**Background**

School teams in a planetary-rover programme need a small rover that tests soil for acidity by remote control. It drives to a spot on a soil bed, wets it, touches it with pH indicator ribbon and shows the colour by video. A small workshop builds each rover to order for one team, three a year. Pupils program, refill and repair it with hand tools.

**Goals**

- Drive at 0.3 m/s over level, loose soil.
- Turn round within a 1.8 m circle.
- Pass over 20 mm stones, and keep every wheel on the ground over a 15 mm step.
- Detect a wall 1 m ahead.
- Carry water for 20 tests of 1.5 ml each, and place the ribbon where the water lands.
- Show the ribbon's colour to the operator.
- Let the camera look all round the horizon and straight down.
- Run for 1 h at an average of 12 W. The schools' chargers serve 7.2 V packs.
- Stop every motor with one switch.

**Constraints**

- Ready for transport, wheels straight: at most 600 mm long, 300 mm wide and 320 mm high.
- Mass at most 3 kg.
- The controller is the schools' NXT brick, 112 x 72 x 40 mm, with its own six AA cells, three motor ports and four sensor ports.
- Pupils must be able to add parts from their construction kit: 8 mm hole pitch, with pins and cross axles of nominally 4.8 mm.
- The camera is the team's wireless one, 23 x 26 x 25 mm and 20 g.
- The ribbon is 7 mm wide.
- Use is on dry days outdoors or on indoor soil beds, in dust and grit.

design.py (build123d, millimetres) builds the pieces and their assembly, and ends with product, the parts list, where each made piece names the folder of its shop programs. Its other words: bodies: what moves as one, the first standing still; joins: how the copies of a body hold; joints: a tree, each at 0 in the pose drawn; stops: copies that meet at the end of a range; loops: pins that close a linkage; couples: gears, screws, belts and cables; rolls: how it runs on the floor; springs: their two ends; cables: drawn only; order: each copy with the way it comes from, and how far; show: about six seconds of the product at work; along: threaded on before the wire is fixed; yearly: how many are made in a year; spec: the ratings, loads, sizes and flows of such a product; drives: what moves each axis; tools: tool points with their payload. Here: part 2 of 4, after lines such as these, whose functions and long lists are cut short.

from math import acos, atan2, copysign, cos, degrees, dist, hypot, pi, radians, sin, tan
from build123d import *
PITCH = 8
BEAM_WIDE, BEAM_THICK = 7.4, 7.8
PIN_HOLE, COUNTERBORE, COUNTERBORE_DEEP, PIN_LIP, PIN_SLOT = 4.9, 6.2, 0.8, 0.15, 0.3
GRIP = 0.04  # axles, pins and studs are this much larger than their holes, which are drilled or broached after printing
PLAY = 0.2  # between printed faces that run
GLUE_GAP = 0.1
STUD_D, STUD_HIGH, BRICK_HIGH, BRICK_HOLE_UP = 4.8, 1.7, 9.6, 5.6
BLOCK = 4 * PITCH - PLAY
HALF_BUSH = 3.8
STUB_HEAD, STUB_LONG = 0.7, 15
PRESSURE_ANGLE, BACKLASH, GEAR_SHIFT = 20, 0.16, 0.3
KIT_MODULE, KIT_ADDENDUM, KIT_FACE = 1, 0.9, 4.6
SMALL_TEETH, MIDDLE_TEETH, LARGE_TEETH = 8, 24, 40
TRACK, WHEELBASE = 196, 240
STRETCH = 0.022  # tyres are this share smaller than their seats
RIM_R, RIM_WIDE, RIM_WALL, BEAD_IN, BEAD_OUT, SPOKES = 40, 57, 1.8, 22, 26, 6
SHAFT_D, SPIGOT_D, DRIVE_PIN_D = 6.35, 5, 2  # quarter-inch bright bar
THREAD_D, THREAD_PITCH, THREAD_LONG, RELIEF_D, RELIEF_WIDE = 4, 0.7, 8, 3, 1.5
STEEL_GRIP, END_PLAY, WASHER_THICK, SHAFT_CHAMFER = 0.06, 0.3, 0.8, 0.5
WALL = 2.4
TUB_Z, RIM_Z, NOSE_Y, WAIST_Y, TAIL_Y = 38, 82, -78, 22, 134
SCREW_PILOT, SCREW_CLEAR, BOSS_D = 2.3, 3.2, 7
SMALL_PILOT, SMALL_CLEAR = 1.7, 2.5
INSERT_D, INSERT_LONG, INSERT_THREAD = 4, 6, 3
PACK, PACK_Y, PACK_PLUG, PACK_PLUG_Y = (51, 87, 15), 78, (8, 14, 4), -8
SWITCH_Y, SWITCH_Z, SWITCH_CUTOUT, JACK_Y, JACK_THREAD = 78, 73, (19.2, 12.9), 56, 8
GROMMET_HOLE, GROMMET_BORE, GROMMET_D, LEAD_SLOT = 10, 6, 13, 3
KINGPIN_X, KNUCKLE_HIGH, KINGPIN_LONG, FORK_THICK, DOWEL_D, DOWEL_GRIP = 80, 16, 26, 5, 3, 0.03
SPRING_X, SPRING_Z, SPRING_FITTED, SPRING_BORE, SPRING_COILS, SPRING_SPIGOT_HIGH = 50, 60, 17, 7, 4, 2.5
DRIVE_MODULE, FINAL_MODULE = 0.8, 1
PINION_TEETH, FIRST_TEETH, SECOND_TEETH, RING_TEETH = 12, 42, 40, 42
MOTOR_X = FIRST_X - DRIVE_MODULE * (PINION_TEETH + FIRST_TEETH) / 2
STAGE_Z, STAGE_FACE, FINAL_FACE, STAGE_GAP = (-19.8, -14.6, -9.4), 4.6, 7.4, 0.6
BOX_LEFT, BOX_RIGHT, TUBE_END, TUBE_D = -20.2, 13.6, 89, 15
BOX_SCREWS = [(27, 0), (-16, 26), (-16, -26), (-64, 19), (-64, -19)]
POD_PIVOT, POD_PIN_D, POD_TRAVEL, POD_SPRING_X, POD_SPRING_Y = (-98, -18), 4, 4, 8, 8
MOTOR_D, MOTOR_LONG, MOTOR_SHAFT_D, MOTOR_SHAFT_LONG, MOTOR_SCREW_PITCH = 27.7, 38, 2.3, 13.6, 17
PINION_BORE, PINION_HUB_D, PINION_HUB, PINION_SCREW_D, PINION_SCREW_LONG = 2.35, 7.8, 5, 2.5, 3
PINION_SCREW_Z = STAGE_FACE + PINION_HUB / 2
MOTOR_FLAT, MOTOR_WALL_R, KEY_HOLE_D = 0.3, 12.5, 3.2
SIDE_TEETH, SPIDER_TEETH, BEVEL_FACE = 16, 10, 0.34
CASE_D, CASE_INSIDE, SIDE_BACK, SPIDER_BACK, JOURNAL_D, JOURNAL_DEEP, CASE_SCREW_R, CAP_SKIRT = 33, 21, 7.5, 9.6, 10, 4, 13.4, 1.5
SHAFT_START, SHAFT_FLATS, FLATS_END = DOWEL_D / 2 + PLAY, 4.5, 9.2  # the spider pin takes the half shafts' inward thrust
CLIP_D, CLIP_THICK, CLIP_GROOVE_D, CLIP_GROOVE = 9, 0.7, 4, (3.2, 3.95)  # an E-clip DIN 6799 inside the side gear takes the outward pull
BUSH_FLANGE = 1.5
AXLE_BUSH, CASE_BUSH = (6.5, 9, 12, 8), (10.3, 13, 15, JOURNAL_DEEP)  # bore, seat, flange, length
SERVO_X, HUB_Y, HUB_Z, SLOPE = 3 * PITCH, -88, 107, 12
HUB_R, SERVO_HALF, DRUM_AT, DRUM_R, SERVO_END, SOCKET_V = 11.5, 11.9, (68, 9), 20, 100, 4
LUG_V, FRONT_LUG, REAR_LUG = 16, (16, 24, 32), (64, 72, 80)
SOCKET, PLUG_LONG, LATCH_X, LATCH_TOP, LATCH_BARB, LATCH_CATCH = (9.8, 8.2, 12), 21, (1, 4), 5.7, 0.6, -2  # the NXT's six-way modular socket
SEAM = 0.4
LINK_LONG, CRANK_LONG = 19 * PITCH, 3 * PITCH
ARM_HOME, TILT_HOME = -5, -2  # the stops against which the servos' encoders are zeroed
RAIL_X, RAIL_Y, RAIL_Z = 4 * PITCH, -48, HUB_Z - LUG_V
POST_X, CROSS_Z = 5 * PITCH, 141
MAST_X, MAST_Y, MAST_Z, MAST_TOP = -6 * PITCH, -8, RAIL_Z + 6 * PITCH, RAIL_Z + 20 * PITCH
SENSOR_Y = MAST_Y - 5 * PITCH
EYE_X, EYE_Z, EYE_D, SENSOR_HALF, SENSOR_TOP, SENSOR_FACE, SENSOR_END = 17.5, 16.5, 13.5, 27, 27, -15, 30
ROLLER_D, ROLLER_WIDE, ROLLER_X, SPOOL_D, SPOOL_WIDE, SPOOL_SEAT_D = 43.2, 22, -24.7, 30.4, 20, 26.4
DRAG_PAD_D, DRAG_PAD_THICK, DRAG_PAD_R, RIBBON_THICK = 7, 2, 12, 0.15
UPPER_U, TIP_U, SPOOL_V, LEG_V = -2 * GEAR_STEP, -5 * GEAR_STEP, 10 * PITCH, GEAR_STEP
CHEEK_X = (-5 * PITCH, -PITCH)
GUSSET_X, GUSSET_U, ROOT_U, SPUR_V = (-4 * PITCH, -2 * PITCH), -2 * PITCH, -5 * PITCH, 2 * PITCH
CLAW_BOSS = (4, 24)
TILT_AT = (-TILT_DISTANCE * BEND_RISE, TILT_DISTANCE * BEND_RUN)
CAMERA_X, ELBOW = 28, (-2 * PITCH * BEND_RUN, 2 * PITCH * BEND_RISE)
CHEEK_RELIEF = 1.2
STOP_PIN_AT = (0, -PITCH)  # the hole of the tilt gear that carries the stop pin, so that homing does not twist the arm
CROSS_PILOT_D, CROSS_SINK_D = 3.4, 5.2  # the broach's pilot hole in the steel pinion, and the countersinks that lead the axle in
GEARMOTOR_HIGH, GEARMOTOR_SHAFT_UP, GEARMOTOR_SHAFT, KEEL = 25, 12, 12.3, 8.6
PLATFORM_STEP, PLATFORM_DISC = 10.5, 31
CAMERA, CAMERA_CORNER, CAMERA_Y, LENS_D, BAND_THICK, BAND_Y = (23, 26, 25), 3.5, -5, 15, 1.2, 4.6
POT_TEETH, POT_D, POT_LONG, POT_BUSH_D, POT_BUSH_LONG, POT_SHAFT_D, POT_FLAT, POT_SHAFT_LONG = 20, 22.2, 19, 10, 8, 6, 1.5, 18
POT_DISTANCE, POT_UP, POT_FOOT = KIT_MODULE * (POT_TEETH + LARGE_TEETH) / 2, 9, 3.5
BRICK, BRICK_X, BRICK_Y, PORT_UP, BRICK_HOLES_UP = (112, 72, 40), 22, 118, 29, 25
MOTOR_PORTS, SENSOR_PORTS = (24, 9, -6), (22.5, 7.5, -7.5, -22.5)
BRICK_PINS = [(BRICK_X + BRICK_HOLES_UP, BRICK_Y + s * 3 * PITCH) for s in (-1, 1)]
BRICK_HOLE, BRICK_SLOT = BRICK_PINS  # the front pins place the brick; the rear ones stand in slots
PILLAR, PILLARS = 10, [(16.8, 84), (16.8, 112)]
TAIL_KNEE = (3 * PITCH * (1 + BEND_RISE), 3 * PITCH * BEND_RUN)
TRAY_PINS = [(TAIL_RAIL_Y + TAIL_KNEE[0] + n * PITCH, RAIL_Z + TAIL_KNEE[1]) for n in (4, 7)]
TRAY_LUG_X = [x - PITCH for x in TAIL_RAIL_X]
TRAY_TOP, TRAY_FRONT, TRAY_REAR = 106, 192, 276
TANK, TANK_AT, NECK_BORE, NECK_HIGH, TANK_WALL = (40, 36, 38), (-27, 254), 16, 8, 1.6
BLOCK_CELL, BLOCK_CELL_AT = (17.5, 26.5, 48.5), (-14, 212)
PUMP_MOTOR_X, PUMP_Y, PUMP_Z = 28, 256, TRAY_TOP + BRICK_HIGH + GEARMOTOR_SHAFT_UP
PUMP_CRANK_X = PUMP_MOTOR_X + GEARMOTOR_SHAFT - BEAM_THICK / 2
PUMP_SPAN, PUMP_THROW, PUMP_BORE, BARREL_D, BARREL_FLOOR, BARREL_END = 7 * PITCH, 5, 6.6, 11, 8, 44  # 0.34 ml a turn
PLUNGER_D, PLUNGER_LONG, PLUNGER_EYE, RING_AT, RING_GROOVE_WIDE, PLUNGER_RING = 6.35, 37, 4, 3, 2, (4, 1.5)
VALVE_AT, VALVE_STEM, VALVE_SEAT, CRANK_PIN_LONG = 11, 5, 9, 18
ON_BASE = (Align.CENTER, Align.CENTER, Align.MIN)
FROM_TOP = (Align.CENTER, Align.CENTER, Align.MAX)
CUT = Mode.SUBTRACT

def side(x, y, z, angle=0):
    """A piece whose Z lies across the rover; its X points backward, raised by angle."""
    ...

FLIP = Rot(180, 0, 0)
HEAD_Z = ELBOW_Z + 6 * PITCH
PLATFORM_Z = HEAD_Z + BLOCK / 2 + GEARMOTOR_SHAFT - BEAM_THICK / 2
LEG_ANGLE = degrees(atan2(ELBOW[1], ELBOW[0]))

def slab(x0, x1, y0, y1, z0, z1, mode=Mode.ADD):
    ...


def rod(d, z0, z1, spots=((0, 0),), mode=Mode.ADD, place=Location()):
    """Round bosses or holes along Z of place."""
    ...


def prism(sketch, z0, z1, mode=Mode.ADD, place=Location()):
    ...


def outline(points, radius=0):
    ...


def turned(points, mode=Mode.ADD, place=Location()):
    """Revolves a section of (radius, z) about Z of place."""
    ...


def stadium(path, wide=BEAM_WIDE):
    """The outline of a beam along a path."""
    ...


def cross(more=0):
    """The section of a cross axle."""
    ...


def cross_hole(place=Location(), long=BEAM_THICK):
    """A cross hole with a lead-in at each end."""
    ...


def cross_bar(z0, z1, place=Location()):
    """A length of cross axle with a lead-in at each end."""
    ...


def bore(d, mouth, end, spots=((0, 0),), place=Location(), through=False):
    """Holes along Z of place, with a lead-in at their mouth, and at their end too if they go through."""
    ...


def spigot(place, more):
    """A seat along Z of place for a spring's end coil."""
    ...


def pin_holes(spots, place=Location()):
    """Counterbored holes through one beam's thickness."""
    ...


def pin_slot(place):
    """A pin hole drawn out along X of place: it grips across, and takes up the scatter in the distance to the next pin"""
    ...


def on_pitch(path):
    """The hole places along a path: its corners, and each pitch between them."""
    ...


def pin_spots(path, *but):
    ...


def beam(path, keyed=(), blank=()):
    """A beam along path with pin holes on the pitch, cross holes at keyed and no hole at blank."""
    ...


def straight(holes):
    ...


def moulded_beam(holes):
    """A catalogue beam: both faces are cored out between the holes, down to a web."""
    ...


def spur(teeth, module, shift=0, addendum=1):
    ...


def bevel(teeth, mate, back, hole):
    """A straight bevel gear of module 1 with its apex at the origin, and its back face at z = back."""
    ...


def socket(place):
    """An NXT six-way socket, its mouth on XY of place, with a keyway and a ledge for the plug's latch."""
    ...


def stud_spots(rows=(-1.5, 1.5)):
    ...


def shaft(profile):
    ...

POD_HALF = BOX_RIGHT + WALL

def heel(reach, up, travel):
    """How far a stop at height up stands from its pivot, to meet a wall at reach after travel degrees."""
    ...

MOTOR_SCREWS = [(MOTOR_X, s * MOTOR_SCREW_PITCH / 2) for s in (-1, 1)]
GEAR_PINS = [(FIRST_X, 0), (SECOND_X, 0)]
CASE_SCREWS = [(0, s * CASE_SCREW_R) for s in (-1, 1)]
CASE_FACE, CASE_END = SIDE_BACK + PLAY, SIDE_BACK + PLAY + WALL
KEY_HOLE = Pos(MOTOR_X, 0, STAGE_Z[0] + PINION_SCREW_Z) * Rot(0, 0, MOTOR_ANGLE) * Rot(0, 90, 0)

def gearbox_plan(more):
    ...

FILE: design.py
def axle_housing(hand, inside):
    """Half of the gearbox with its axle tube, and half of the tongue that hinges it to the tub."""
    outside, wall_x = inside + hand * WALL, TAIL_Y - WHEELBASE
    (pivot_x, pivot_y), seat = POD_PIVOT, wall_x + SPRING_FITTED
    bump, droop = (pivot_x - heel(pivot_x - wall_x, up, POD_TRAVEL) for up in (12, 8))
    tongue = [(droop, pivot_y - 8), (MOTOR_X - 10, pivot_y - 8), (MOTOR_X - 10, POD_SPRING_Y + 6), (seat, POD_SPRING_Y + 6), (seat, pivot_y + 14),
              (bump, pivot_y + 12), (bump, pivot_y + 10), (wall_x + 2, pivot_y + 7), (wall_x + 2, pivot_y - 3), (droop, pivot_y - 6)]
    with BuildPart() as part:
        prism(gearbox_plan(WALL), 0, outside)
        prism(outline(tongue), 0, hand * POD_HALF)
        rod(BOSS_D + 1, 0, outside, BOX_SCREWS)
        turned([(0, outside), (12, outside), (TUBE_D / 2, outside + hand * 16), (TUBE_D / 2, hand * TUBE_END), (0, hand * TUBE_END)])
        rod(BOSS_D, inside, outside + hand * 2, GEAR_PINS)
        spigot(Pos(seat, POD_SPRING_Y, hand * POD_SPRING_X) * Rot(0, -90, 0), -PLAY)
        prism(gearbox_plan(0), 0, inside, CUT)
        bore(CASE_BUSH[1], inside, inside + hand * (JOURNAL_DEEP + 0.6))
        bore(AXLE_BUSH[1], hand * TUBE_END, 0)
        bore(DOWEL_D + PLAY / 2, inside, inside + hand * 3.2, GEAR_PINS)
        bore(POD_PIN_D + PLAY, 0, hand * POD_HALF, [POD_PIVOT], through=True)
    return part.part


def make_left_axle_housing():
    """It carries the motor; a key reaches the pinion's screw through a hole that is plugged afterwards."""
    with BuildPart() as part:
        add(axle_housing(-1, BOX_LEFT))
        rod(10.2, BOX_LEFT - WALL, BOX_LEFT, [(MOTOR_X, 0)], CUT)
        rod(2.8, BOX_LEFT - WALL, BOX_LEFT, MOTOR_SCREWS, CUT)
        rod(SCREW_PILOT, -11, 0, BOX_SCREWS, CUT)
        rod(KEY_HOLE_D, 0, MOTOR_WALL_R + WALL + 1, mode=CUT, place=KEY_HOLE)
    return part.part


def make_right_axle_housing():
    with BuildPart() as part:
        add(axle_housing(1, BOX_RIGHT))
        rod(SCREW_CLEAR, 0, POD_HALF, BOX_SCREWS, CUT)
        rod(6, 4, POD_HALF, BOX_SCREWS, CUT)
    return part.part


def bush_profile(_, seat_d, flange_d, long):
    """(radius, z) of a flanged bush, which is bonded into its printed seat."""
    seat = (seat_d - GLUE_GAP) / 2
    return [(seat - 0.4, -long), (seat, 0.8 - long), (seat, 0), (flange_d / 2, 0), (flange_d / 2, BUSH_FLANGE)]


def flanged_bush(size):
    with BuildPart() as part:
        shaft(bush_profile(*size))
        Hole(size[0] / 2)
    return part.part


def make_axle_bush():
    return flanged_bush(AXLE_BUSH)


def make_case_bush():
    return flanged_bush(CASE_BUSH)


def make_drive_motor():
    """A 380-size can motor: 10 mm boss, M2.5 holes 17 apart."""
    with BuildPart() as part:
        rod(MOTOR_D, -MOTOR_LONG, 0)
        chamfer(part.edges().filter_by(GeomType.CIRCLE), 1)
        rod(10, -MOTOR_LONG - 2.5, 2)
        for s in (-1, 1):
            slab(s * 9.5, s * 10, -1.5, 1.5, -MOTOR_LONG - 4, -MOTOR_LONG)
        rod(2.5, -5, 0, [(0, y) for _, y in MOTOR_SCREWS], CUT)
        rod(MOTOR_SHAFT_D + 0.06, -20, 2, mode=CUT)
    return part.part


def make_motor_shaft():
    with BuildPart() as part:
        rod(MOTOR_SHAFT_D, -19.9, MOTOR_SHAFT_LONG)
        slab(MOTOR_SHAFT_D / 2 - MOTOR_FLAT, MOTOR_SHAFT_D, -MOTOR_SHAFT_D, MOTOR_SHAFT_D, MOTOR_SHAFT_LONG - 8, MOTOR_SHAFT_LONG, CUT)
    return part.part


def make_motor_pinion():
    with BuildPart() as part:
        prism(spur(PINION_TEETH, DRIVE_MODULE, GEAR_SHIFT), 0, STAGE_FACE)
        rod(PINION_HUB_D, STAGE_FACE, STAGE_FACE + PINION_HUB)
        Hole(PINION_BORE / 2)
        rod(PINION_SCREW_D, 0, PINION_HUB_D, [(0, PINION_SCREW_Z)], CUT, Plane.YZ.location)
    return part.part


def make_pinion_screw():
    r = PINION_SCREW_D / 2
    with BuildPart() as part:
        turned([(0, -PINION_SCREW_LONG), (r - 0.3, -PINION_SCREW_LONG), (r, 0.3 - PINION_SCREW_LONG), (r, 0), (0, 0)])
        with BuildSketch():
            RegularPolygon(0.65, 6, major_radius=False)
        extrude(amount=-1.2, mode=CUT)
    return part.part


def compound_gear(stage, teeth, pinion_module, pinion_face):
    wheel, pinion = STAGE_Z[stage], STAGE_Z[stage + 1]
    with BuildPart() as part:
        prism(spur(teeth, DRIVE_MODULE, -GEAR_SHIFT), wheel, wheel + STAGE_FACE)
        prism(spur(PINION_TEETH, pinion_module, GEAR_SHIFT), wheel + STAGE_FACE, pinion + pinion_face + STAGE_GAP / 2)
        rod(5.6, BOX_LEFT + PLAY, BOX_RIGHT - 2 * PLAY)
        bore(DOWEL_D + PLAY, BOX_LEFT + PLAY, BOX_RIGHT - 2 * PLAY, through=True)
    return part.part


def make_first_gear():
    return compound_gear(0, FIRST_TEETH, DRIVE_MODULE, STAGE_FACE)


def make_second_gear():
    return compound_gear(1, SECOND_TEETH, FINAL_MODULE, FINAL_FACE)


def make_differential_case():
    with BuildPart() as part:
        prism(spur(RING_TEETH, FINAL_MODULE, -GEAR_SHIFT), STAGE_Z[2], STAGE_Z[2] + FINAL_FACE)
        rod(CASE_D, STAGE_Z[2], CASE_FACE)
        rod(JOURNAL_D + 4, BOX_LEFT + BUSH_FLANGE + PLAY, STAGE_Z[2])
        rod(JOURNAL_D, BOX_LEFT - JOURNAL_DEEP, STAGE_Z[2])
        with BuildSketch(Plane.XY.offset(-CASE_FACE)):
            Circle(CASE_INSIDE / 2)
            Rectangle(2 * SPIDER_BACK, 13)
            Rectangle(2 * (SPIDER_BACK + PLAY), CASE_D, mode=Mode.INTERSECT)
        extrude(amount=2 * CASE_FACE, mode=CUT)
        Hole((SHAFT_D + PLAY) / 2)
        bore(DOWEL_D - DOWEL_GRIP, CASE_D / 2, -CASE_D / 2, place=Plane.YZ.location, through=True)
        rod(SMALL_PILOT, CASE_FACE - 9, CASE_FACE, CASE_SCREWS, CUT)
    return part.part


def make_differential_cap():
    """Its skirt centres it on the case, and shuts the spider pin in at both ends."""
    with BuildPart() as part:
        rod(CASE_D + 2 * CAP_SKIRT, -DOWEL_D / 2, CASE_END)
        bore(CASE_D + PLAY, -DOWEL_D / 2, CASE_FACE)
        rod(JOURNAL_D + 4, CASE_END, BOX_RIGHT - BUSH_FLANGE - PLAY)
        rod(JOURNAL_D, CASE_END, BOX_RIGHT + JOURNAL_DEEP)
        Hole((SHAFT_D + PLAY) / 2)
        rod(SMALL_CLEAR, CASE_FACE, CASE_END, CASE_SCREWS, CUT)
    return part.part


def make_side_gear():
    with BuildSketch() as hole:
        Circle(SHAFT_D / 2 + 0.025)
        Rectangle(2 * SHAFT_D, SHAFT_FLATS + 0.05, mode=Mode.INTERSECT)
    return bevel(SIDE_TEETH, SPIDER_TEETH, SIDE_BACK, hole.sketch)


def make_spider_gear():
    with BuildSketch() as hole:
        Circle((DOWEL_D + PLAY / 2) / 2)
    return bevel(SPIDER_TEETH, SIDE_TEETH, SPIDER_BACK, hole.sketch)


# ---------------------------------------------------------------- beams

# The paths of the printed beams
POST, MAST_POST = [(PITCH, 0), (0, 0), (0, CROSS_Z - RAIL_Z)], [(PITCH, 0), (0, 0), (0, 8 * PITCH)]
SENSOR_HOLDER = [(0, -PITCH), (0, 0), (SENSOR_Y - MAST_Y, 0)]
TAIL_RAIL = [(0, 0), (3 * PITCH, 0), TAIL_KNEE, (TAIL_KNEE[0] + 7 * PITCH, TAIL_KNEE[1])]
RIBBON_CHEEK, SPOOL_UPRIGHT = [(0, 0), (TIP_U, 0)], [(ROOT_U, 0), (0, 0), (0, SPOOL_V + PITCH - LEG_V)]
GUSSET = [(0, 0), (GUSSET_U, 0), (GUSSET_U, -LEG_V)]
OUTER_BEAM, SPACER_BEAM = [(0, 0), (-PITCH, PITCH), (-PITCH, SPOOL_V - LEG_V)], [(-PITCH, -PITCH), (-PITCH, 0), (0, 0)]
LIFT_LINK, LIFT_CRANK = [(0, 0), (LINK_LONG, 0)], [(0, 0), (0, CRANK_LONG)]
PIVOT_BRACKET = [(FRONT_LUG[2], LUG_V), (FRONT_LUG[0], LUG_V), TILT_AT, (TILT_AT[0] - 20 * sin(radians(SLOPE)), TILT_AT[1] - 20 * cos(radians(SLOPE)))]
PIVOT_BRACKET_BLANK, PIVOT_BRACKET_TURNED = on_pitch(PIVOT_BRACKET)[3:5]
CAMERA_CHEEK = [(0, 0), ELBOW, (ELBOW[0], ELBOW[1] + 7 * PITCH)]


def make_rail():
    return moulded_beam(9)


def make_cross_beam():
    return moulded_beam(11)


def make_long_beam():
    return moulded_beam(15)


def make_ribbon_cheek():
    """A spur takes the gusset's second pin, so that the lift's torque passes through two pins"""
    with BuildPart() as part:
        extrude(stadium(RIBBON_CHEEK), BEAM_THICK / 2, both=True)
        extrude(stadium([(GUSSET_U, 0), (GUSSET_U, SPUR_V)]), BEAM_THICK / 2, both=True)
        pin_holes([*on_pitch(RIBBON_CHEEK), (GUSSET_U, SPUR_V)])
    return part.part


def make_post():
    """Its top hole is turned a quarter, for the cross beam."""
    top = CROSS_Z - RAIL_Z
    with BuildPart() as part:
        add(beam(POST, blank=POST[-1:]))
        slab(-BEAM_THICK / 2, BEAM_THICK / 2, top - 4, top + 4, -BEAM_THICK / 2, BEAM_THICK / 2)
        pin_holes([(top, 0)], Plane.YZ.location)
    return part.part


def make_mast_post():
    return beam(MAST_POST)


def make_sensor_holder():
    return beam(SENSOR_HOLDER)


FRAME_SLOT = Pos(*BRICK_SLOT, BEAM_THICK / 2) * Rot(0, 0, 90)
TAIL_RAIL_SLOT = (REAR_LUG[2] - REAR_LUG[0], 0)


def make_brick_frame():
    """Screwed onto the deck's pillars, it holds the brick's upper side by two pins, in a hole and a slot"""
    with BuildPart() as part:
        extrude(stadium([*PILLARS, *BRICK_PINS[::-1], PILLARS[0]], PILLAR), BEAM_THICK)
        pin_holes([BRICK_HOLE], Pos(0, 0, BEAM_THICK / 2))
        pin_slot(FRAME_SLOT)
        rod(SCREW_CLEAR, 0, WALL, PILLARS, CUT)
        rod(COUNTERBORE, WALL, BEAM_THICK, PILLARS, CUT)
    return part.part


def make_tail_rail():
    """A hole and a slot take the two pins from the deck"""
    with BuildPart() as part:
        add(beam(TAIL_RAIL, blank=[TAIL_RAIL_SLOT]))
        pin_slot(Pos(*TAIL_RAIL_SLOT))
    return part.part


def make_spool_upright():
    return beam(SPOOL_UPRIGHT)


def make_gusset():
    return beam(GUSSET, keyed=GUSSET[1:2])


def make_outer_beam():
    return beam(OUTER_BEAM)


def make_spacer_beam():
    return beam(SPACER_BEAM)


def make_spacer_roll():
    with BuildPart() as part:
        Cylinder(PITCH, BEAM_THICK)
        chamfer(part.edges().filter_by(GeomType.CIRCLE), 0.4)
        pin_holes([(0, 0)])
    return part.part


def make_cross_block():
    """A pin hole across, and an upright cross hole one pitch behind it."""
    upright = Pos(PITCH, 0) * Plane.XZ.location
    with BuildPart() as part:
        Cylinder(BEAM_WIDE / 2, BEAM_THICK)
        slab(0, PITCH, -BEAM_WIDE / 2, BEAM_WIDE / 2, -BEAM_THICK / 2, BEAM_THICK / 2)
        rod(BEAM_THICK, -BEAM_WIDE / 2, BEAM_WIDE / 2, place=upright)
        pin_holes([(0, 0)])
        cross_hole(upright)
    return part.part


def make_lift_link():
    return beam(LIFT_LINK, keyed=LIFT_LINK[:1], blank=on_pitch(LIFT_LINK)[1:-1])


def make_lift_crank():
    return beam(LIFT_CRANK, keyed=LIFT_CRANK)


def make_pump_crank():
    with BuildPart() as part:
        extrude(stadium([(0, 0), (PUMP_THROW, 0)], 9), BEAM_THICK / 2, both=True)
        cross_hole()
        bore(DOWEL_D - DOWEL_GRIP, BEAM_THICK / 2, -BEAM_THICK / 2, [(PUMP_THROW, 0)])
    return part.part


def make_pivot_bracket():
    """Pinned to the servo's front lug; carries the camera arm's axle and guards the hub."""
    half, home = BEAM_THICK / 2, Pos(*TILT_AT) * Rot(0, 0, LEG_ANGLE + TILT_HOME - SLOPE)
    with BuildPart() as part:
        extrude(stadium(PIVOT_BRACKET), half, both=True)
        # a web over the servo's hub makes up for the upright hole
        slab(TILT_AT[0], FRONT_LUG[0], LUG_V - BEAM_WIDE / 2, LUG_V, -half, half)
        pin_holes(pin_spots(PIVOT_BRACKET, PIVOT_BRACKET_BLANK, PIVOT_BRACKET_TURNED))
        rod(PIN_HOLE, -6, 6, mode=CUT, place=Pos(*PIVOT_BRACKET_TURNED) * Plane.XZ.location)
        # the tilt gear's stop pin comes home in a shallow seat in the top edge, which has room for its collar
        rod(PIN_HOLE + GRIP, -half, half, [STOP_PIN_AT], CUT, home)
        rod(COUNTERBORE + PLAY, half - COUNTERBORE_DEEP - PLAY, half, [STOP_PIN_AT], CUT, home)
    return part.part


def make_camera_cheek():
    keyed, top, half = CAMERA_CHEEK[:2], CAMERA_CHEEK[-1], BEAM_THICK / 2
    with BuildPart() as part:
        extrude(stadium(CAMERA_CHEEK), half, both=True)
        # below the bridge's pins it is thinner, so that the ribbon arm passes with room
        slab(top[0] - PITCH, PITCH, -PITCH, top[1] - 2.5 * PITCH, -half, CHEEK_RELIEF - half, CUT)
        pin_holes(pin_spots(CAMERA_CHEEK, *keyed))
        for spot in keyed:
            cross_hole(Pos(*spot, CHEEK_RELIEF / 2) * Rot(0, 0, LEG_ANGLE), BEAM_THICK - CHEEK_RELIEF)
    return part.part


POT_FOOT_Y = GEARMOTOR_HIGH - GEARMOTOR_SHAFT_UP - POT_DISTANCE
MOTOR_STUDS = [(s * PITCH / 2, y * PITCH) for s in (-1, 1) for y in (0.5, 1.5)]


def make_pot_holder():
    """Z along the potentiometer, from its face. The foot is bonded over four studs of the pan motor: a hole and a slot place it"""
    foot, (x, y) = Pos(0, POT_FOOT_Y, -POT_UP) * Rot(-90, 0, 0) * Rot(0, 0, 180), MOTOR_STUDS[2]
    with BuildPart() as part:
        rod(POT_D, 0, WALL)
        slab(-POT_D / 2, POT_D / 2, POT_FOOT_Y, 0, 0, WALL)
        slab(-POT_D / 2, POT_D / 2, POT_FOOT_Y, POT_FOOT_Y + POT_FOOT, 0.5 - POT_UP, BLOCK / 2 - POT_UP)
        rod(STUD_D + GLUE_GAP, 0, STUD_HIGH + PLAY, MOTOR_STUDS[:1], CUT, foot)
        prism(stadium([(x - PIN_SLOT, y), (x + PIN_SLOT, y)], STUD_D + GLUE_GAP), 0, STUD_HIGH + PLAY, CUT, foot)
        rod(STUD_D + 2 * PIN_SLOT, 0, STUD_HIGH + PLAY, MOTOR_STUDS[1::2], CUT, foot)
        bore(POT_BUSH_D + PLAY, 0, WALL)
    return part.part


def pot_shaft_section(more=0):
    with BuildSketch() as sketch:
        Circle((POT_SHAFT_D + more) / 2)
        with Locations((POT_SHAFT_D - POT_FLAT + more / 2, 0)):
            Rectangle(POT_SHAFT_D, 2 * POT_SHAFT_D, mode=CUT)
    return sketch.sketch


def make_pot_pinion():
    with BuildPart() as part:
        extrude(spur(POT_TEETH, KIT_MODULE, 0, KIT_ADDENDUM), KIT_FACE / 2, both=True)
        prism(pot_shaft_section(GLUE_GAP), -KIT_FACE, KIT_FACE, CUT)
        bore(POT_SHAFT_D + GLUE_GAP, -KIT_FACE / 2, 1 - KIT_FACE / 2)
    return part.part


def make_bridge_brick():
    """A 1 x 4 brick with three pin holes along X; its studs point to +Z."""
    studs = stud_spots([0])
    with BuildPart() as part:
        Box(BEAM_THICK, BLOCK, BRICK_HIGH, align=ON_BASE)
        rod(STUD_D + GRIP, BRICK_HIGH, BRICK_HIGH + STUD_HIGH, studs)
        Box(STUD_D, BLOCK - 3, STUD_HIGH, align=ON_BASE, mode=CUT)
        rod(PITCH - STUD_D, 0, STUD_HIGH, [(0, n * PITCH) for n in (-1, 0, 1)])
        rod(STUD_D - 1, STUD_HIGH, STUD_HIGH + 1, studs, CUT)
        rod(STUD_D - 1.6, BRICK_HIGH, BRICK_HIGH + STUD_HIGH, studs, CUT)
        pin_holes([(n * PITCH, BRICK_HOLE_UP) for n in (-1, 0, 1)], Plane.YZ.location)
    return part.part


def make_claw():
    """A curved feeler with a forked spur. One side is flat, and the blade thins toward its tip."""
    half, (boss_x, boss_y) = BEAM_THICK / 2, CLAW_BOSS
    with BuildPart() as part:
        with BuildSketch(Plane.XY.offset(-half)):
            with BuildLine():
                ThreePointArc((-10, 34), (-22, 14), (-24, -12))
                Line((-24, -12), (-22, -12))
                ThreePointArc((-22, -12), (-15, 9), (0, 20))
                Polyline((0, 20), (8, 22), (29, 28), (30, 34), (12, 31), (-10, 34))
            make_face()
        extrude(amount=BEAM_THICK - 1)
        prism(outline([(-13, -half + 3), (35, half - 1.2), (35, half), (-13, half)]), -30, -4, CUT, Plane.YZ.location)
        prism(stadium([(0, 0), (PITCH + PIN_SLOT, 0)]), -half, half)
        prism(stadium([(boss_x, 0), CLAW_BOSS], 6), -half, half)
        rod(13, -half, half, [CLAW_BOSS])
        slab(20, 31, 20, 36, -1.2, 0.2, CUT)
        pin_holes([(0, 0)])
        pin_slot(Pos(PITCH, 0))
        cross_hole(Pos(*CLAW_BOSS) * Rot(0, 0, -LEG_ANGLE))
    return part.part


# ---------------------------------------------------------------- kit gears, axles, bushes and rollers

def make_gear_8():
    """The tilt pinion has the sizes of the kit's gear, but is cut from steel: eight nylon teeth would not last at the servo's torque"""
    half, mouth = BEAM_THICK / 2, CROSS_SINK_D / 2
    with BuildPart() as part:
        extrude(spur(SMALL_TEETH, KIT_MODULE, GEAR_SHIFT, KIT_ADDENDUM), half, both=True)
        Hole(CROSS_PILOT_D / 2)
        prism(cross(), -half, half, CUT)
        for s in (-1, 1):
            turned([(0, s * half), (mouth, s * half), (0, s * (half - mouth))], CUT)
    return part.part


def make_wide_gear():
    """The 12-tooth double bevel gear of module 1.25."""
    half = BEAM_THICK / 2
    with BuildPart() as part:
        extrude(spur(12, 1.25, 0, 0.6), half, both=True)
        turned([(0, -half), (6.5, -half), (9, -1), (9, 1), (6.5, half), (0, half)], Mode.INTERSECT)
        cross_hole()
    return part.part


def make_middle_gear():
    with BuildPart() as part:
        extrude(spur(MIDDLE_TEETH, KIT_MODULE, 0, KIT_ADDENDUM), KIT_FACE / 2, both=True)
        Cylinder(9.4, BEAM_THICK)
        with GridLocations(PITCH, PITCH, 2, 2):
            Hole(PIN_HOLE / 2)
        cross_hole()
    return part.part


def make_large_gear():
    with BuildPart() as part:
        extrude(spur(LARGE_TEETH, KIT_MODULE, 0, KIT_ADDENDUM), KIT_FACE / 2, both=True)
        Cylinder(PLATFORM_DISC / 2, BEAM_THICK)
        pin_holes([(n * PITCH, s * PITCH) for n in (-1, 0, 1) for s in (-1, 1)])
        for n in (-1, 0, 1):
            cross_hole(Pos(n * PITCH, 0))
    return part.part


def axle_long(modules):
    return modules * PITCH - PLAY


def cross_axle(modules):
    with BuildPart() as part:
        cross_bar(-axle_long(modules) / 2, axle_long(modules) / 2)
    return part.part


def make_axle_2():
    return cross_axle(2)


def make_axle_4():
    return cross_axle(4)


def make_axle_5():
    return cross_axle(5)


def make_axle_6():
    return cross_axle(6)


def make_axle_7():
    return cross_axle(7)


def make_axle_pin():
    """An axle with a stop, cut to two modules; the stop lies in a counterbore."""
    with BuildPart() as part:
        rod(COUNTERBORE - PLAY, -STUB_HEAD, 0)
        cross_bar(-STUB_HEAD, STUB_LONG)
    return part.part


def bush(long, waist):
    half, r = long / 2, BEAM_WIDE / 2
    with BuildPart() as part:
        turned([(0, -half), (r, -half), (r, 0.9 - half), (waist, 1.6 - half), (waist, half - 1.6), (r, half - 0.9), (r, half), (0, half)])
        cross_hole()
    return part.part


def make_bush():
    return bush(BEAM_THICK, 3.1)


def make_half_bush():
    return bush(HALF_BUSH, 3.1)


def make_roller_rim():
    """Twin flanges at each edge and six ribs between them; bare, it is the ribbon's spool."""
    half, seat, flange = SPOOL_WIDE / 2, SPOOL_SEAT_D / 2, SPOOL_D / 2
    edge = [(seat, half - 5.5), (flange, half - 5.3), (flange, half - 4.2), (seat + 0.5, half - 4), (seat + 0.5, half - 1.6), (flange, half - 1.4), (flange, half), (seat - 1.4, half)]
    with BuildPart() as part:
        turned([(r, -z) for r, z in edge[::-1]] + edge)
        rod(BEAM_WIDE, CHEEK_X[0] + PITCH / 2 + PLAY / 2 - ROLLER_X, CHEEK_X[1] - PITCH / 2 - PLAY - HALF_BUSH - ROLLER_X)
        with PolarLocations(seat / 2 + 0.8, SPOKES):
            Box(seat - 3.6, 1.4, SPOOL_WIDE - 6)
        with PolarLocations(seat, SPOKES):
            Box(2.4, 1, SPOOL_WIDE - 10.8)
        cross_hole(long=SPOOL_WIDE + 4)
    return part.part


def make_roller_tyre():
    """Four grooves round the tread, and notched shoulders."""
    r, half, seat, bead = ROLLER_D / 2, ROLLER_WIDE / 2, (SPOOL_SEAT_D / 2 + 0.5) * (1 - STRETCH), SPOOL_WIDE / 2
    edge = [(r - 2.4, bead - 5), (r - 3.4, bead - 4), (seat, bead - 4), (seat, bead - 1.6), (SPOOL_D / 2 + 0.1, bead - 1.35), (SPOOL_D / 2 + 0.6, half), (r - 2, half), (r - 0.6, half - 1.2), (r, half - 4)]
    with BuildPart() as part:
        turned([(x, -z) for x, z in edge[::-1]] + edge)
        for z in (-5.7, -1.9, 1.9, 5.7):
            turned([(r - 0.6, z - 0.3), (r + 1, z - 0.6), (r + 1, z + 0.6), (r - 0.6, z + 0.3)], CUT)
        for s in (-1, 1):
            with Locations((0, 0, s * (half - 1))), PolarLocations(r + 0.1, 36):
                Box(2.2, 1, 5, mode=CUT)
    return part.part


def friction_pin(layers):
    """The collar lies behind the first layer. The slit ends spring back, and their lips drop into the beams' counterbores."""
    half, r = axle_long(layers) / 2, (PIN_HOLE + GRIP) / 2
    with BuildPart() as part:
        end = [(r, half - 0.7), (r + PIN_LIP, half - 0.7), (r + PIN_LIP, half - 0.5), (r - 0.2, half), (0, half)]
        turned([(x, -z) for x, z in end[::-1]] + end)
        with Locations((0, 0, PITCH - layers * PITCH / 2)):
            Cylinder((COUNTERBORE - PLAY) / 2, 2 * COUNTERBORE_DEEP)
        Hole(1.5)
        with Locations((0, 0, half), (0, 0, -half)):
            Box(COUNTERBORE, 0.8, 10, mode=CUT)
    return part.part


def make_pin():
    return friction_pin(2)


def make_long_pin():
    return friction_pin(3)


def make_stop_pin():
    """A pin whose one end is half a module long."""
    with BuildPart() as part:
        add(friction_pin(2))
        rod(COUNTERBORE, -PITCH, -PITCH / 2, mode=CUT)
    return part.part


def make_drag_pad():
    with BuildPart() as part:
        rod(DRAG_PAD_D, 0, DRAG_PAD_THICK)
    return part.part


# ---------------------------------------------------------------- tray, tank and pump

PUMP_PIVOT_Y = PUMP_Y - PUMP_SPAN
PUMP_X = PUMP_CRANK_X + PITCH
TANK_FLOOR, NECK_X, CAP_RING = 2, 6, (13.5, 1.5)
TANK_TOP = TANK[2] + NECK_HIGH


def make_tray():
    motor = Pos(PUMP_MOTOR_X - BLOCK / 2, PUMP_Y, TRAY_TOP) * Rot(0, 0, 90)
    half = BEAM_THICK / 2
    with BuildPart() as part:
        prism(outline([(TRAY_LUG_X[0] - half, TRAY_FRONT), (PUMP_CRANK_X + half, TRAY_FRONT), (PUMP_CRANK_X + half, TRAY_REAR), (TRAY_LUG_X[0] - half, TRAY_REAR)]), TRAY_TOP - 3, TRAY_TOP)
        for x in TRAY_LUG_X:
            slab(x - half, x + half, TRAY_FRONT, TRAY_PINS[1][0] + 6, TRAY_TOP, TRAY_PINS[0][1] + 4.5)
            pin_holes(TRAY_PINS, side(x, 0, 0))
        # the pump's pivot
        prism(outline([(TRAY_FRONT, TRAY_TOP), (PUMP_PIVOT_Y + 10, TRAY_TOP), (PUMP_PIVOT_Y + 4, PUMP_Z - 8), (PUMP_PIVOT_Y + 4, PUMP_Z + 4.5), (PUMP_PIVOT_Y - 4, PUMP_Z + 4.5)]), -half, half, place=side(PUMP_CRANK_X, 0, 0))
        cross_hole(side(PUMP_CRANK_X, PUMP_PIVOT_Y, PUMP_Z))
        rod(PIN_HOLE + 1, -half, half, TRAY_PINS[:1], CUT, side(PUMP_CRANK_X, 0, 0))  # lets the drill through to the lug
        # studs for the pump motor
        for s in (-1, 1):
            with Locations(motor * Pos(s * 1.5 * PITCH, 0)):
                Box(BEAM_THICK, BLOCK, BRICK_HIGH, align=ON_BASE)
        rod(STUD_D + GRIP, BRICK_HIGH, BRICK_HIGH + STUD_HIGH, stud_spots(), place=motor)
        # pockets for the tank and the camera's battery
        for spot, size, deep in ((TANK_AT, TANK, 20), (BLOCK_CELL_AT, BLOCK_CELL, 22)):
            with Locations((*spot, TRAY_TOP)):
                Box(size[0] + 4.2, size[1] + 4.2, deep, align=ON_BASE)
                Box(size[0] + 2 * END_PLAY, size[1] + 2 * END_PLAY, deep, align=ON_BASE, mode=CUT)
    return part.part


def make_tank():
    """Holds 40 ml."""
    with BuildPart() as part:
        Box(*TANK, align=ON_BASE)
        fillet(part.edges().filter_by(Axis.Z) + part.edges().group_by(Axis.Z)[-1], 4)
        rod(NECK_BORE + 2 * TANK_WALL, TANK[2] - 2, TANK_TOP, [(NECK_X, 0)])
        with BuildPart(mode=CUT) as room:
            with Locations((0, 0, TANK_FLOOR)):
                Box(TANK[0] - 2 * TANK_WALL, TANK[1] - 2 * TANK_WALL, TANK[2] - TANK_FLOOR - TANK_WALL, align=ON_BASE)
            fillet(room.edges().filter_by(Axis.Z) + room.edges().group_by(Axis.Z)[-1], 4 - TANK_WALL)
        rod(NECK_BORE, TANK[2] - 4, TANK_TOP, [(NECK_X, 0)], CUT)
        chamfer(part.edges().group_by(Axis.Z)[-1].sort_by(SortBy.LENGTH)[0], 0.6)
    return part.part


CAP_BARBS, CAP_TOP, BARB_LONG = [(0, -4), (0, 4)], 3, 7

def make_tank_cap():
    """Its O-ring holds it, and lets it pop if the jet is blocked. One barb lets the air in; the other runs on as a dip tube."""
    groove, middle = CAP_RING[0] / 2, -NECK_HIGH / 2
    with BuildPart() as part:
        rod(NECK_BORE + 8, 0, CAP_TOP)
        rod(NECK_BORE - END_PLAY, -NECK_HIGH, 0)
        chamfer(part.edges().group_by(Axis.Z)[0], 0.6)
        turned([(groove, middle - 1), (NECK_BORE, middle - 1), (NECK_BORE, middle + 1), (groove, middle + 1)], CUT)
        for spot in CAP_BARBS:
            turned([(0, CAP_TOP), (2, CAP_TOP), (1.6, CAP_TOP + 4), (1.9, CAP_TOP + 4), (1.4, CAP_TOP + BARB_LONG), (0, CAP_TOP + BARB_LONG)], place=Pos(*spot))
        rod(3.6, TANK_FLOOR + 1.5 - TANK_TOP, 0, CAP_BARBS[1:])
        rod(1.4, -TANK_TOP, CAP_TOP + BARB_LONG, CAP_BARBS, CUT)
    return part.part


def make_pump_barrel():
    """X along the bore from its pivot. Air comes in by the lower valve and leaves by the upper one."""
    along = Plane.YZ.location
    with BuildPart() as part:
        prism(stadium([(0, 0), (PITCH, 0)]), -BEAM_THICK / 2, BEAM_THICK / 2)
        rod(BARREL_D, 6, BARREL_END, place=along)
        rod(9, -VALVE_SEAT, VALVE_SEAT, [(VALVE_AT, 0)], place=Plane.XZ.location)
        pin_holes([(0, 0)])
        rod(PUMP_BORE, BARREL_FLOOR, BARREL_END, mode=CUT, place=along)
        turned([(0, BARREL_END - 1.5), (PUMP_BORE / 2, BARREL_END - 1.5), (PUMP_BORE / 2 + 0.5, BARREL_END), (0, BARREL_END)], CUT, along)
        rod(2, -VALVE_SEAT, VALVE_SEAT, [(VALVE_AT, 0)], CUT, Plane.XZ.location)
        for s in (-1, 1):
            rod(VALVE_STEM + GLUE_GAP, s * 4.5, s * VALVE_SEAT, [(VALVE_AT, 0)], CUT, Plane.XZ.location)
    return part.part


def make_plunger():
    """Z from its face to the eye."""
    end = PLUNGER_LONG + PLUNGER_EYE
    with BuildPart() as part:
        rod(PLUNGER_D, 0, end)
        chamfer(part.edges().filter_by(GeomType.CIRCLE), SHAFT_CHAMFER)
        turned([(r, RING_AT + s * RING_GROOVE_WIDE / 2) for r, s in ((PLUNGER_RING[0] / 2, -1), (PLUNGER_D, -1), (PLUNGER_D, 1), (PLUNGER_RING[0] / 2, 1))], CUT)
        rod(DOWEL_D + PLAY, -PLUNGER_D, PLUNGER_D, [(0, PLUNGER_LONG)], CUT, Plane.XZ.location)
    return part.part


def make_check_valve():
    with BuildPart() as part:
        with BuildSketch():
            RegularPolygon(4, 6)
        extrude(amount=7)
        turned([(0, -4), (VALVE_STEM / 2, -4), (VALVE_STEM / 2, 7), (1.5, 7), (1.5, 10), (1.8, 10), (1.3, 13), (0, 13)])
        Hole(0.7)
    return part.part


# ---------------------------------------------------------------- bought units

def make_servo_case():
    """The white shells of an NXT servo, lying on its back: X backward from the hub, Z along the hub."""
    neck, half = BEAM_THICK, BEAM_THICK / 2
    with BuildPart() as part:
        rod(2 * HUB_R, -4.9, 4.9)
        slab(0, DRUM_AT[0], -HUB_R, HUB_R, -neck, neck)
        for s in (-1, 1):
            rod(2 * HUB_R + 0.6, s * 4.9, s * neck, mode=CUT)
        prism(stadium([(50, 11), DRUM_AT], 20), -SERVO_HALF, SERVO_HALF)
        slab(REAR_LUG[0] - 8, REAR_LUG[2] + 6, -HUB_R, 0, -SERVO_HALF, SERVO_HALF)
        turned([(0, -SERVO_HALF), (DRUM_R, -SERVO_HALF), (DRUM_R, SERVO_HALF + 1), (DRUM_R - 2, SERVO_HALF + 1), (DRUM_R - 2, 18), (DRUM_R - 3, 19), (0, 19)], place=Pos(*DRUM_AT))
        for z, v, lug in ((0, LUG_V, FRONT_LUG), (-PITCH, -LUG_V, REAR_LUG), (PITCH, -LUG_V, REAR_LUG)):
            prism(stadium([(lug[0], v), (lug[2], v)]), z - half, z + half)
            slab(lug[0], lug[2], v, v / 2, z - half, z + half)
            pin_holes([(u, v) for u in lug], Pos(0, 0, z))
        for s in (-1, 1):
            rod(3, s * neck, s * (neck - 2), [(14, 8), (14, -8), (42, -8)], CUT)
            rod(3, s * SERVO_HALF, s * (SERVO_HALF - 2), [(45, 15), (79.5, -9.5)], CUT)
        # the seam between the two shells
        with BuildSketch(Plane.XY.offset(-SEAM / 2)):
            add(stadium([(0, 0), (FRONT_LUG[0] - 4, 0)], 2 * HUB_R + 2))
            add(stadium([(0, 0), (DRUM_AT[0], 0)], 2 * (HUB_R - SEAM)), mode=CUT)
            with Locations((FRONT_LUG[0] - 4, 0)):
                Rectangle(DRUM_AT[0], DRUM_AT[0], align=(Align.MIN, Align.CENTER), mode=CUT)
        extrude(amount=SEAM, mode=CUT)
        rod(16.1, -neck, neck, mode=CUT)
    return part.part


def make_servo_core():
    """The servo's grey middle frame, with the ribbed band round the drum and the socket."""
    rib_angles = range(40, 150, 12)
    with BuildPart() as part:
        rod(2 * DRUM_R + 1.2, -9, 10, [DRUM_AT])
        slab(0, SERVO_END, -30, DRUM_AT[1] + 10, -20, 20, CUT)
        rod(2, -9, 10, [(DRUM_AT[0] + (DRUM_R + 0.3) * cos(radians(a)), DRUM_AT[1] + (DRUM_R + 0.3) * sin(radians(a))) for a in rib_angles])
        slab(REAR_LUG[2] + 2, SERVO_END, -HUB_R + 2, DRUM_AT[1] + 11, -SERVO_HALF, SERVO_HALF)
        add(make_servo_case(), mode=CUT)
        socket(SERVO_SOCKET)
    return part.part


SERVO_SOCKET = Pos(SERVO_END, SOCKET_V) * Plane.YZ.location


def make_servo_hub():
    holes = [(PITCH, 0), (-PITCH, 0), (0, PITCH), (0, -PITCH)]
    with BuildPart() as part:
        rod(16, -5.1, 5.1)
        for s in (-1, 1):
            rod(2 * HUB_R - 0.2, s * 5.1, s * SERVO_HALF)
            rod(PIN_HOLE, s * 5.5, s * SERVO_HALF, holes, CUT)
            rod(COUNTERBORE, s * (SERVO_HALF - COUNTERBORE_DEEP), s * SERVO_HALF, holes, CUT)
        cross_hole(long=2 * SERVO_HALF)
    return part.part


def make_gear_motor():
    """The kit's 9 V gear motor: Z up from its seat, whose two channels clutch the studs; the shaft toward +Y."""
    studs = stud_spots()
    with BuildPart() as part:
        Box(BLOCK, BLOCK, GEARMOTOR_HIGH, align=ON_BASE)
        chamfer(part.edges().filter_by(Axis.Y).group_by(Axis.Z)[-1], 3)
        slab(-PITCH + 0.1, PITCH - 0.1, -BLOCK / 2, BLOCK / 2, -KEEL, 0)
        slab(-PITCH + 0.1, PITCH - 0.1, -2, 2.5, -KEEL, 1.5 - KEEL, CUT)
        for s in (-1, 1):
            slab(s * 3, s * 6, 1 - BLOCK / 2, 3.5 - BLOCK / 2, -KEEL, 1 - KEEL, CUT)
        slab(-PITCH, PITCH, -BLOCK / 2, 0, GEARMOTOR_HIGH, GEARMOTOR_HIGH + 5)
        rod(STUD_D, GEARMOTOR_HIGH, GEARMOTOR_HIGH + STUD_HIGH, MOTOR_STUDS)
        for first, last in zip(studs[::4], studs[3::4]):
            prism(stadium([first, last], STUD_D), 0, STUD_HIGH + 0.2, CUT)
        rod(5, -BLOCK / 2, 0, [(0, GEARMOTOR_SHAFT_UP)], CUT, Plane.XZ.location)
    return part.part


def make_contact_strip():
    with BuildPart() as part:
        slab(-PITCH + 0.2, PITCH - 0.2, -1.6, 1.6, -0.5, 0)
        with GridLocations(2, 0, 7, 1):
            Box(1, 1.2, 0.9, align=FROM_TOP)
    return part.part


def make_gear_motor_shaft():
    with BuildPart() as part:
        rod(4.9, 0.1 - BLOCK / 2, 0)
        cross_bar(-1, GEARMOTOR_SHAFT)
    return part.part


def make_pan_pot():
    """Its three solder lugs point backward."""
    with BuildPart() as part:
        rod(POT_D, -POT_LONG, 0)
        chamfer(part.edges().group_by(Axis.Z)[0], 1)
        rod(POT_BUSH_D, 0, POT_BUSH_LONG)
        with Locations(*[(0, POT_D / 2, -POT_LONG * n / 4) for n in (1, 2, 3)]):
            Box(2, 8, 0.4)
        rod(POT_SHAFT_D + 0.06, -POT_LONG / 2, POT_BUSH_LONG, mode=CUT)
    return part.part


def make_pan_pot_shaft():
    """A 6 mm D shaft."""
    with BuildPart() as part:
        prism(pot_shaft_section(), 0, POT_SHAFT_LONG)
        rod(POT_SHAFT_D, 0.1 - POT_LONG / 2, PLATFORM_Z - KIT_FACE / 2 + 1 - HEAD_Z - POT_UP)
    return part.part


def camera_face(more=0):
    wide, high, c = CAMERA[0] / 2 + more, CAMERA[2] + more, CAMERA_CORNER + more * 0.6
    return [(wide, c), (wide, high - c), (wide - c, high)]


def make_camera():
    """A wireless camera with a whip aerial; Y up from its base, Z toward the scene."""
    right = [(CAMERA[0] / 2 - CAMERA_CORNER, 0), *camera_face()]
    half = CAMERA[1] / 2
    aerial = Pos(-9, CAMERA[2] - 4, 3 - half) * Rot(0, 0, 28) * Rot(-90, 0, 0)
    with BuildPart() as part:
        extrude(outline(right + [(-x, y) for x, y in right[::-1]]), half, both=True)
        chamfer(part.faces().sort_by(Axis.Z)[-1].edges(), 1)
        rod(1.3, 0, 18, place=aerial)
        rod(2.6, 18, 25, place=aerial)
        rod(LENS_D, half - 3, half, [(0, CAMERA[2] / 2)], CUT)
        rod(3, half - 3, half + 1.2, [(0, CAMERA[2] / 2)])
    return part.part


def make_camera_lens():
    r = LENS_D / 2
    with BuildPart() as part:
        turned([(1.5, -3), (r, -3), (r, 2), (r - 1, 2), (r - 1, 0.5), (r - 1.8, 0.5), (r - 1.8, 2), (2.5, 2), (1.5, 1.2)])
        rod(1, 1, 2, [(s * 3.6, s * 2.2) for s in (-1, 1)], CUT)
    return part.part


def band_path(more):
    gear_r, rim = KIT_MODULE * LARGE_TEETH / 2 + 0.3, (BEAM_THICK - KIT_FACE) / 2
    right = [(PLATFORM_DISC / 2 + more * 0.3, -BEAM_THICK - more), (gear_r + more, rim - BEAM_THICK - more * 0.75), (gear_r + more, more * 0.2 - rim), *camera_face(more)[1:]]
    return outline(right + [(-x, y) for x, y in right[::-1]])


def elastic_band(layer):
    with BuildPart() as part:
        extrude(band_path((layer + 1) * BAND_THICK), 1.5, both=True)
        extrude(band_path(layer * BAND_THICK), 1.5, both=True, mode=CUT)
    return part.part


def make_pale_band():
    return elastic_band(0)


def make_pink_band():
    return elastic_band(1)


EYES = [(s * EYE_X, EYE_Z) for s in (-1, 1)]
SENSOR_SOCKET = Pos(0, EYE_Z, -SENSOR_END) * FLIP


def sensor_brow(more):
    with BuildSketch() as sketch:
        with Locations((0, (EYE_Z + SENSOR_TOP + more) / 2)):
            Rectangle(2 * (SENSOR_HALF + more), SENSOR_TOP + more - EYE_Z)
        fillet(sketch.vertices().group_by(Axis.Y)[-1], 5 + more)
    return sketch.sketch


def make_sensor():
    """The ultrasonic sensor's grey body: Y up from the first hole of its lug, Z forward."""
    with BuildPart() as part:
        prism(sensor_brow(0), 0, -SENSOR_FACE)
        rod(2 * (SENSOR_HALF - EYE_X), 0, -SENSOR_FACE, EYES)
        slab(-EYE_X, EYE_X, 10.5, EYE_Z, 0, -SENSOR_FACE)
        chamfer(part.faces().sort_by(Axis.Z)[-1].edges(), 1)
        prism(outline([(-8, 4), (8, 4), (11, 8), (11, SENSOR_TOP), (-11, SENSOR_TOP), (-11, 8)]), -SENSOR_END, 8)
        lug = Plane((0, 0, 0), x_dir=(0, 0, -1), z_dir=(1, 0, 0)).location
        prism(stadium(straight(3)), -BEAM_THICK / 2, BEAM_THICK / 2, place=lug)
        slab(-BEAM_THICK / 2, BEAM_THICK / 2, 0, 4, -2 * PITCH, 0)
        pin_holes(on_pitch(straight(3)), lug)
        rod(EYE_D, -SENSOR_FACE - 4, -SENSOR_FACE, EYES, CUT)
        socket(SENSOR_SOCKET)
    return part.part


def make_sensor_shell():
    with BuildPart() as part:
        prism(sensor_brow(1.2), 0, -SENSOR_FACE - 3)
        slab(-12.2, 12.2, EYE_Z, SENSOR_TOP + 1.2, 5 - SENSOR_END, 0)
        prism(sensor_brow(0), 0, -SENSOR_FACE, CUT)
        slab(-11, 11, EYE_Z, SENSOR_TOP, -SENSOR_END, 0, CUT)
    return part.part


def make_sensor_ring():
    r = EYE_D / 2
    with BuildPart() as part:
        turned([(r - 2.2, -4), (r, -4), (r, 1), (r - 0.6, 1.6), (r - 1.5, 1.6), (r - 2.2, 0)])
    return part.part


def make_transducer():
    with BuildPart() as part:
        rod(EYE_D - 4.4, -4, -1)
        with GridLocations(1.6, 1.6, 4, 4):
            Box(0.9, 0.9, 3, mode=CUT)
    return part.part


BRICK_SOCKETS = [Pos(s * BRICK[0] / 2, y, PORT_UP) * Rot(0, 0, 90 - 90 * s) * Plane.YZ.location for s, ports in ((-1, MOTOR_PORTS), (1, SENSOR_PORTS)) for y in ports]
BRICK_SEAM, BRICK_SHELL_LONG, BRICK_LID, DISPLAY, DISPLAY_X = 20, 92, (92, 50), (27, 41), -20


def brick_section():
    wide, high = BRICK[1] / 2, BRICK[2]
    right = [(wide - 7, 0), (wide - 7, 10), (wide, 16), (wide, high)]
    return outline(right + [(-y, z) for y, z in right[::-1]], 3)


def make_brick():
    """The NXT brick's grey base and ends, with its six cells: X along it, Z toward the display."""
    with BuildPart() as part:
        prism(brick_section(), -BRICK[0] / 2, BRICK[0] / 2, place=Plane.YZ.location)
        slab(-BRICK_SHELL_LONG / 2, BRICK_SHELL_LONG / 2, -BRICK[1], BRICK[1], BRICK_SEAM, BRICK[2], CUT)
        # the seam round the cells' lid, and ribs on the flanks
        with BuildSketch():
            RectangleRounded(*BRICK_LID, 3)
            RectangleRounded(BRICK_LID[0] - 2 * SEAM, BRICK_LID[1] - 2 * SEAM, 3 - SEAM, mode=CUT)
        extrude(amount=2 * SEAM, mode=CUT)
        with Locations((0, 0, 6)), GridLocations(4, BRICK[1] - 14, 9, 2):
            Box(1.5, 1, 5)
        for place in BRICK_SOCKETS:
            socket(place)
        slab(-BRICK[0] / 2, 8 - BRICK[0] / 2, -29, -20, PORT_UP - 4, PORT_UP + 4, CUT)  # USB B socket
    return part.part


def make_brick_shell():
    top = BRICK[2]
    with BuildPart() as part:
        prism(brick_section(), -BRICK_SHELL_LONG / 2, BRICK_SHELL_LONG / 2, place=Plane.YZ.location)
        slab(-BRICK[0], BRICK[0], -BRICK[1], BRICK[1], 0, BRICK_SEAM, CUT)
        with Locations((DISPLAY_X, 0, top)):
            Box(*DISPLAY, 1, align=FROM_TOP, mode=CUT)
        add(Pos(DISPLAY_X, 0, top - 1) * make_brick_display(), mode=CUT)
        add(Pos(PITCH, 0, top) * make_brick_key(), mode=CUT)
        for s in (-1, 1):
            prism(outline([(3, s * 9), (13, s * 9), (8, s * 18)][::s], 1), top, top + 1)
            pin_holes([(n * PITCH, BRICK_HOLES_UP) for n in (-4, -3, -2, 2, 3, 4)], Plane.XZ.offset(s * (BRICK[1] - BEAM_THICK) / 2).location)
        slab(17, 22, -5, 5, top, top + 1)
        with Locations((34, 0, top)), GridLocations(3, 0, 5, 1):
            Box(1.2, 20, 1, align=FROM_TOP, mode=CUT)
        for place in BRICK_SOCKETS:
            socket(place)
    return part.part


def make_brick_display():
    with BuildPart() as part:
        Box(*DISPLAY, 0.8, align=ON_BASE)
        Box(DISPLAY[0] + 4, DISPLAY[1] + 4, 1, align=FROM_TOP)
    return part.part


def make_brick_key():
    with BuildPart() as part:
        with BuildSketch():
            RectangleRounded(10, 10, 1.5)
        extrude(amount=1.2)
        rod(6, -2, 0)
        rod(9, -3, -2)
    return part.part


def make_plug():
    """The NXT's six-way plug, with its latch off centre."""
    nose, end, catch, under = -SOCKET[2], PLUG_LONG - SOCKET[2], LATCH_CATCH - 0.05, LATCH_TOP - 0.7
    latch = [(0, nose), (under, nose), (LATCH_TOP, nose + 1), (LATCH_TOP, catch - 3), (LATCH_TOP + LATCH_BARB, catch), (LATCH_TOP, catch), (LATCH_TOP, end - 2), (under, end - 2), (under, nose + 1.5), (0, nose + 1.5)]
    with BuildPart() as part:
        with Locations((0, 0, nose)):
            Box(SOCKET[0] - 0.1, SOCKET[1] - 0.1, PLUG_LONG, align=ON_BASE)
        prism(outline(latch), *LATCH_X, place=Plane.YZ.location)
    return part.part


def make_drive_battery():
    with BuildPart() as part:
        Box(*PACK, align=ON_BASE)
        fillet(part.edges().filter_by(Axis.X), 6)
        with Locations((0, PACK_PLUG_Y + PACK_PLUG[1] / 2, PACK[2])):
            Box(PACK_PLUG[0] + 2, PACK_PLUG[1], PACK_PLUG[2] + 2, align=ON_BASE)
        with Locations((0, PACK_PLUG_Y, PACK[2] + 1)):
            Box(*PACK_PLUG, align=ON_BASE, mode=CUT)
    return part.part


def make_battery_plug():
    with BuildPart() as part:
        Box(PACK_PLUG[0] + GRIP, *PACK_PLUG[1:], align=ON_BASE)
    return part.part


def make_grommet():
    """Slit along one side, so that it goes round leads that have their plugs on."""
    inside, hole, rim = GROMMET_BORE / 2, GROMMET_HOLE / 2 + 0.1, GROMMET_D / 2
    with BuildPart() as part:
        turned([(inside, 1.2), (rim, 1.2), (rim, 0), (hole, 0), (hole, -WALL), (rim, -WALL), (rim - 1, -WALL - 1.2), (inside, -WALL - 1.2)])
        slab(-0.1, 0.1, -rim, 0, -2 * WALL, WALL, CUT)
    return part.part


def make_camera_battery():
    """A 6LR61 block with its snap connector."""
    with BuildPart() as part:
        Box(*BLOCK_CELL, align=ON_BASE)
        fillet(part.edges().filter_by(Axis.Z), 2.5)
        prism(stadium([(0, -6.5), (0, 6.5)], 12), BLOCK_CELL[2], BLOCK_CELL[2] + 3)
    return part.part


SWITCH_TABS = {(pole, end): (3.5 * end, 3.2 * pole, -17) for pole in (-1, 1) for end in (-1, 1)}


def make_switch():
    """A two-pole rocker with four 4.8 mm tabs; a spring ear at each end snaps behind the wall."""
    with BuildPart() as part:
        slab(-10.5, 10.5, -7.5, 7.5, 0, 2)
        slab(-9.5, 9.5, -6.35, 6.35, -11, 0)
        prism(outline([(-8.3, 2), (8.3, 2), (8.3, 5), (0, 3), (-8.3, 3)]), -5, 5, place=Plane.XZ.location)
        for s in (-1, 1):
            prism(outline([(s * x, z) for x, z in [(9.5, -8), (10, -WALL - 0.1), (9.5, -WALL - 0.1)][::s]]), -2, 2, place=Plane.XZ.location)
        with Locations(*SWITCH_TABS.values()):
            Box(0.8, 4.8, 6, align=ON_BASE)
    return part.part


def make_charge_jack():
    with BuildPart() as part:
        turned([(0, -13), (3.25, -13), (3.25, -8), (JACK_THREAD / 2, -8), (JACK_THREAD / 2, 0), (5, 0), (5, 2), (2.8, 2), (2.8, -7), (1, -7), (1, 1), (0, 1)])
    return part.part


def make_blanking_plug():
    with BuildPart() as part:
        rod(KEY_HOLE_D + 0.2, -WALL, 0)
        rod(6, 0, 1)
    return part.part


# ---------------------------------------------------------------- standard parts

def pan_screw(d, long, head_d, head_high, point):
    with BuildPart() as part:
        turned([(0, -long), (max(d / 2 - point / 2, 0.2), -long), (d / 2, point - long), (d / 2, 0), (head_d / 2, 0), (head_d / 2, head_high * 0.5), (head_d * 0.32, head_high), (0, head_high)])
        with Locations((0, 0, head_high)):
            Box(head_d * 0.5, 0.6, head_high, mode=CUT)
            Box(0.6, head_d * 0.5, head_high, mode=CUT)
    return part.part


def dowel(d, long):
    with BuildPart() as part:
        rod(d, 0, long)
        chamfer(part.edges().filter_by(GeomType.CIRCLE), d / 10)
    return part.part


def thin_nut(d, across_flats, high):
    with BuildPart() as part:
        with BuildSketch():
            RegularPolygon(across_flats / 2, 6, major_radius=False)
        extrude(amount=high)
        Hole(d / 2)
    return part.part


def make_insert():
    with BuildPart() as part:
        rod(INSERT_D, -INSERT_LONG, 0)
        Hole(INSERT_THREAD / 2)
    return part.part


def make_shaft_clip():
    """Its mouth opens toward -X."""
    with BuildPart() as part:
        rod(CLIP_D, 0, CLIP_THICK)
        Hole(CLIP_GROOVE_D / 2)
        slab(-CLIP_D, 0, -1.7, 1.7, 0, CLIP_THICK, CUT)
    return part.part


def make_wheel_nut():
    with BuildPart() as part:
        with BuildSketch():
            RegularPolygon(3.5, 6, major_radius=False)
        extrude(amount=3.2)
        turned([(0, 3.2), (3.3, 3.2), (2.8, 5), (0, 5)])
        Hole(THREAD_D / 2)
    return part.part


def make_washer():
    with BuildPart() as part:
        rod(9, 0, WASHER_THICK)
        Hole(2.15)
    return part.part
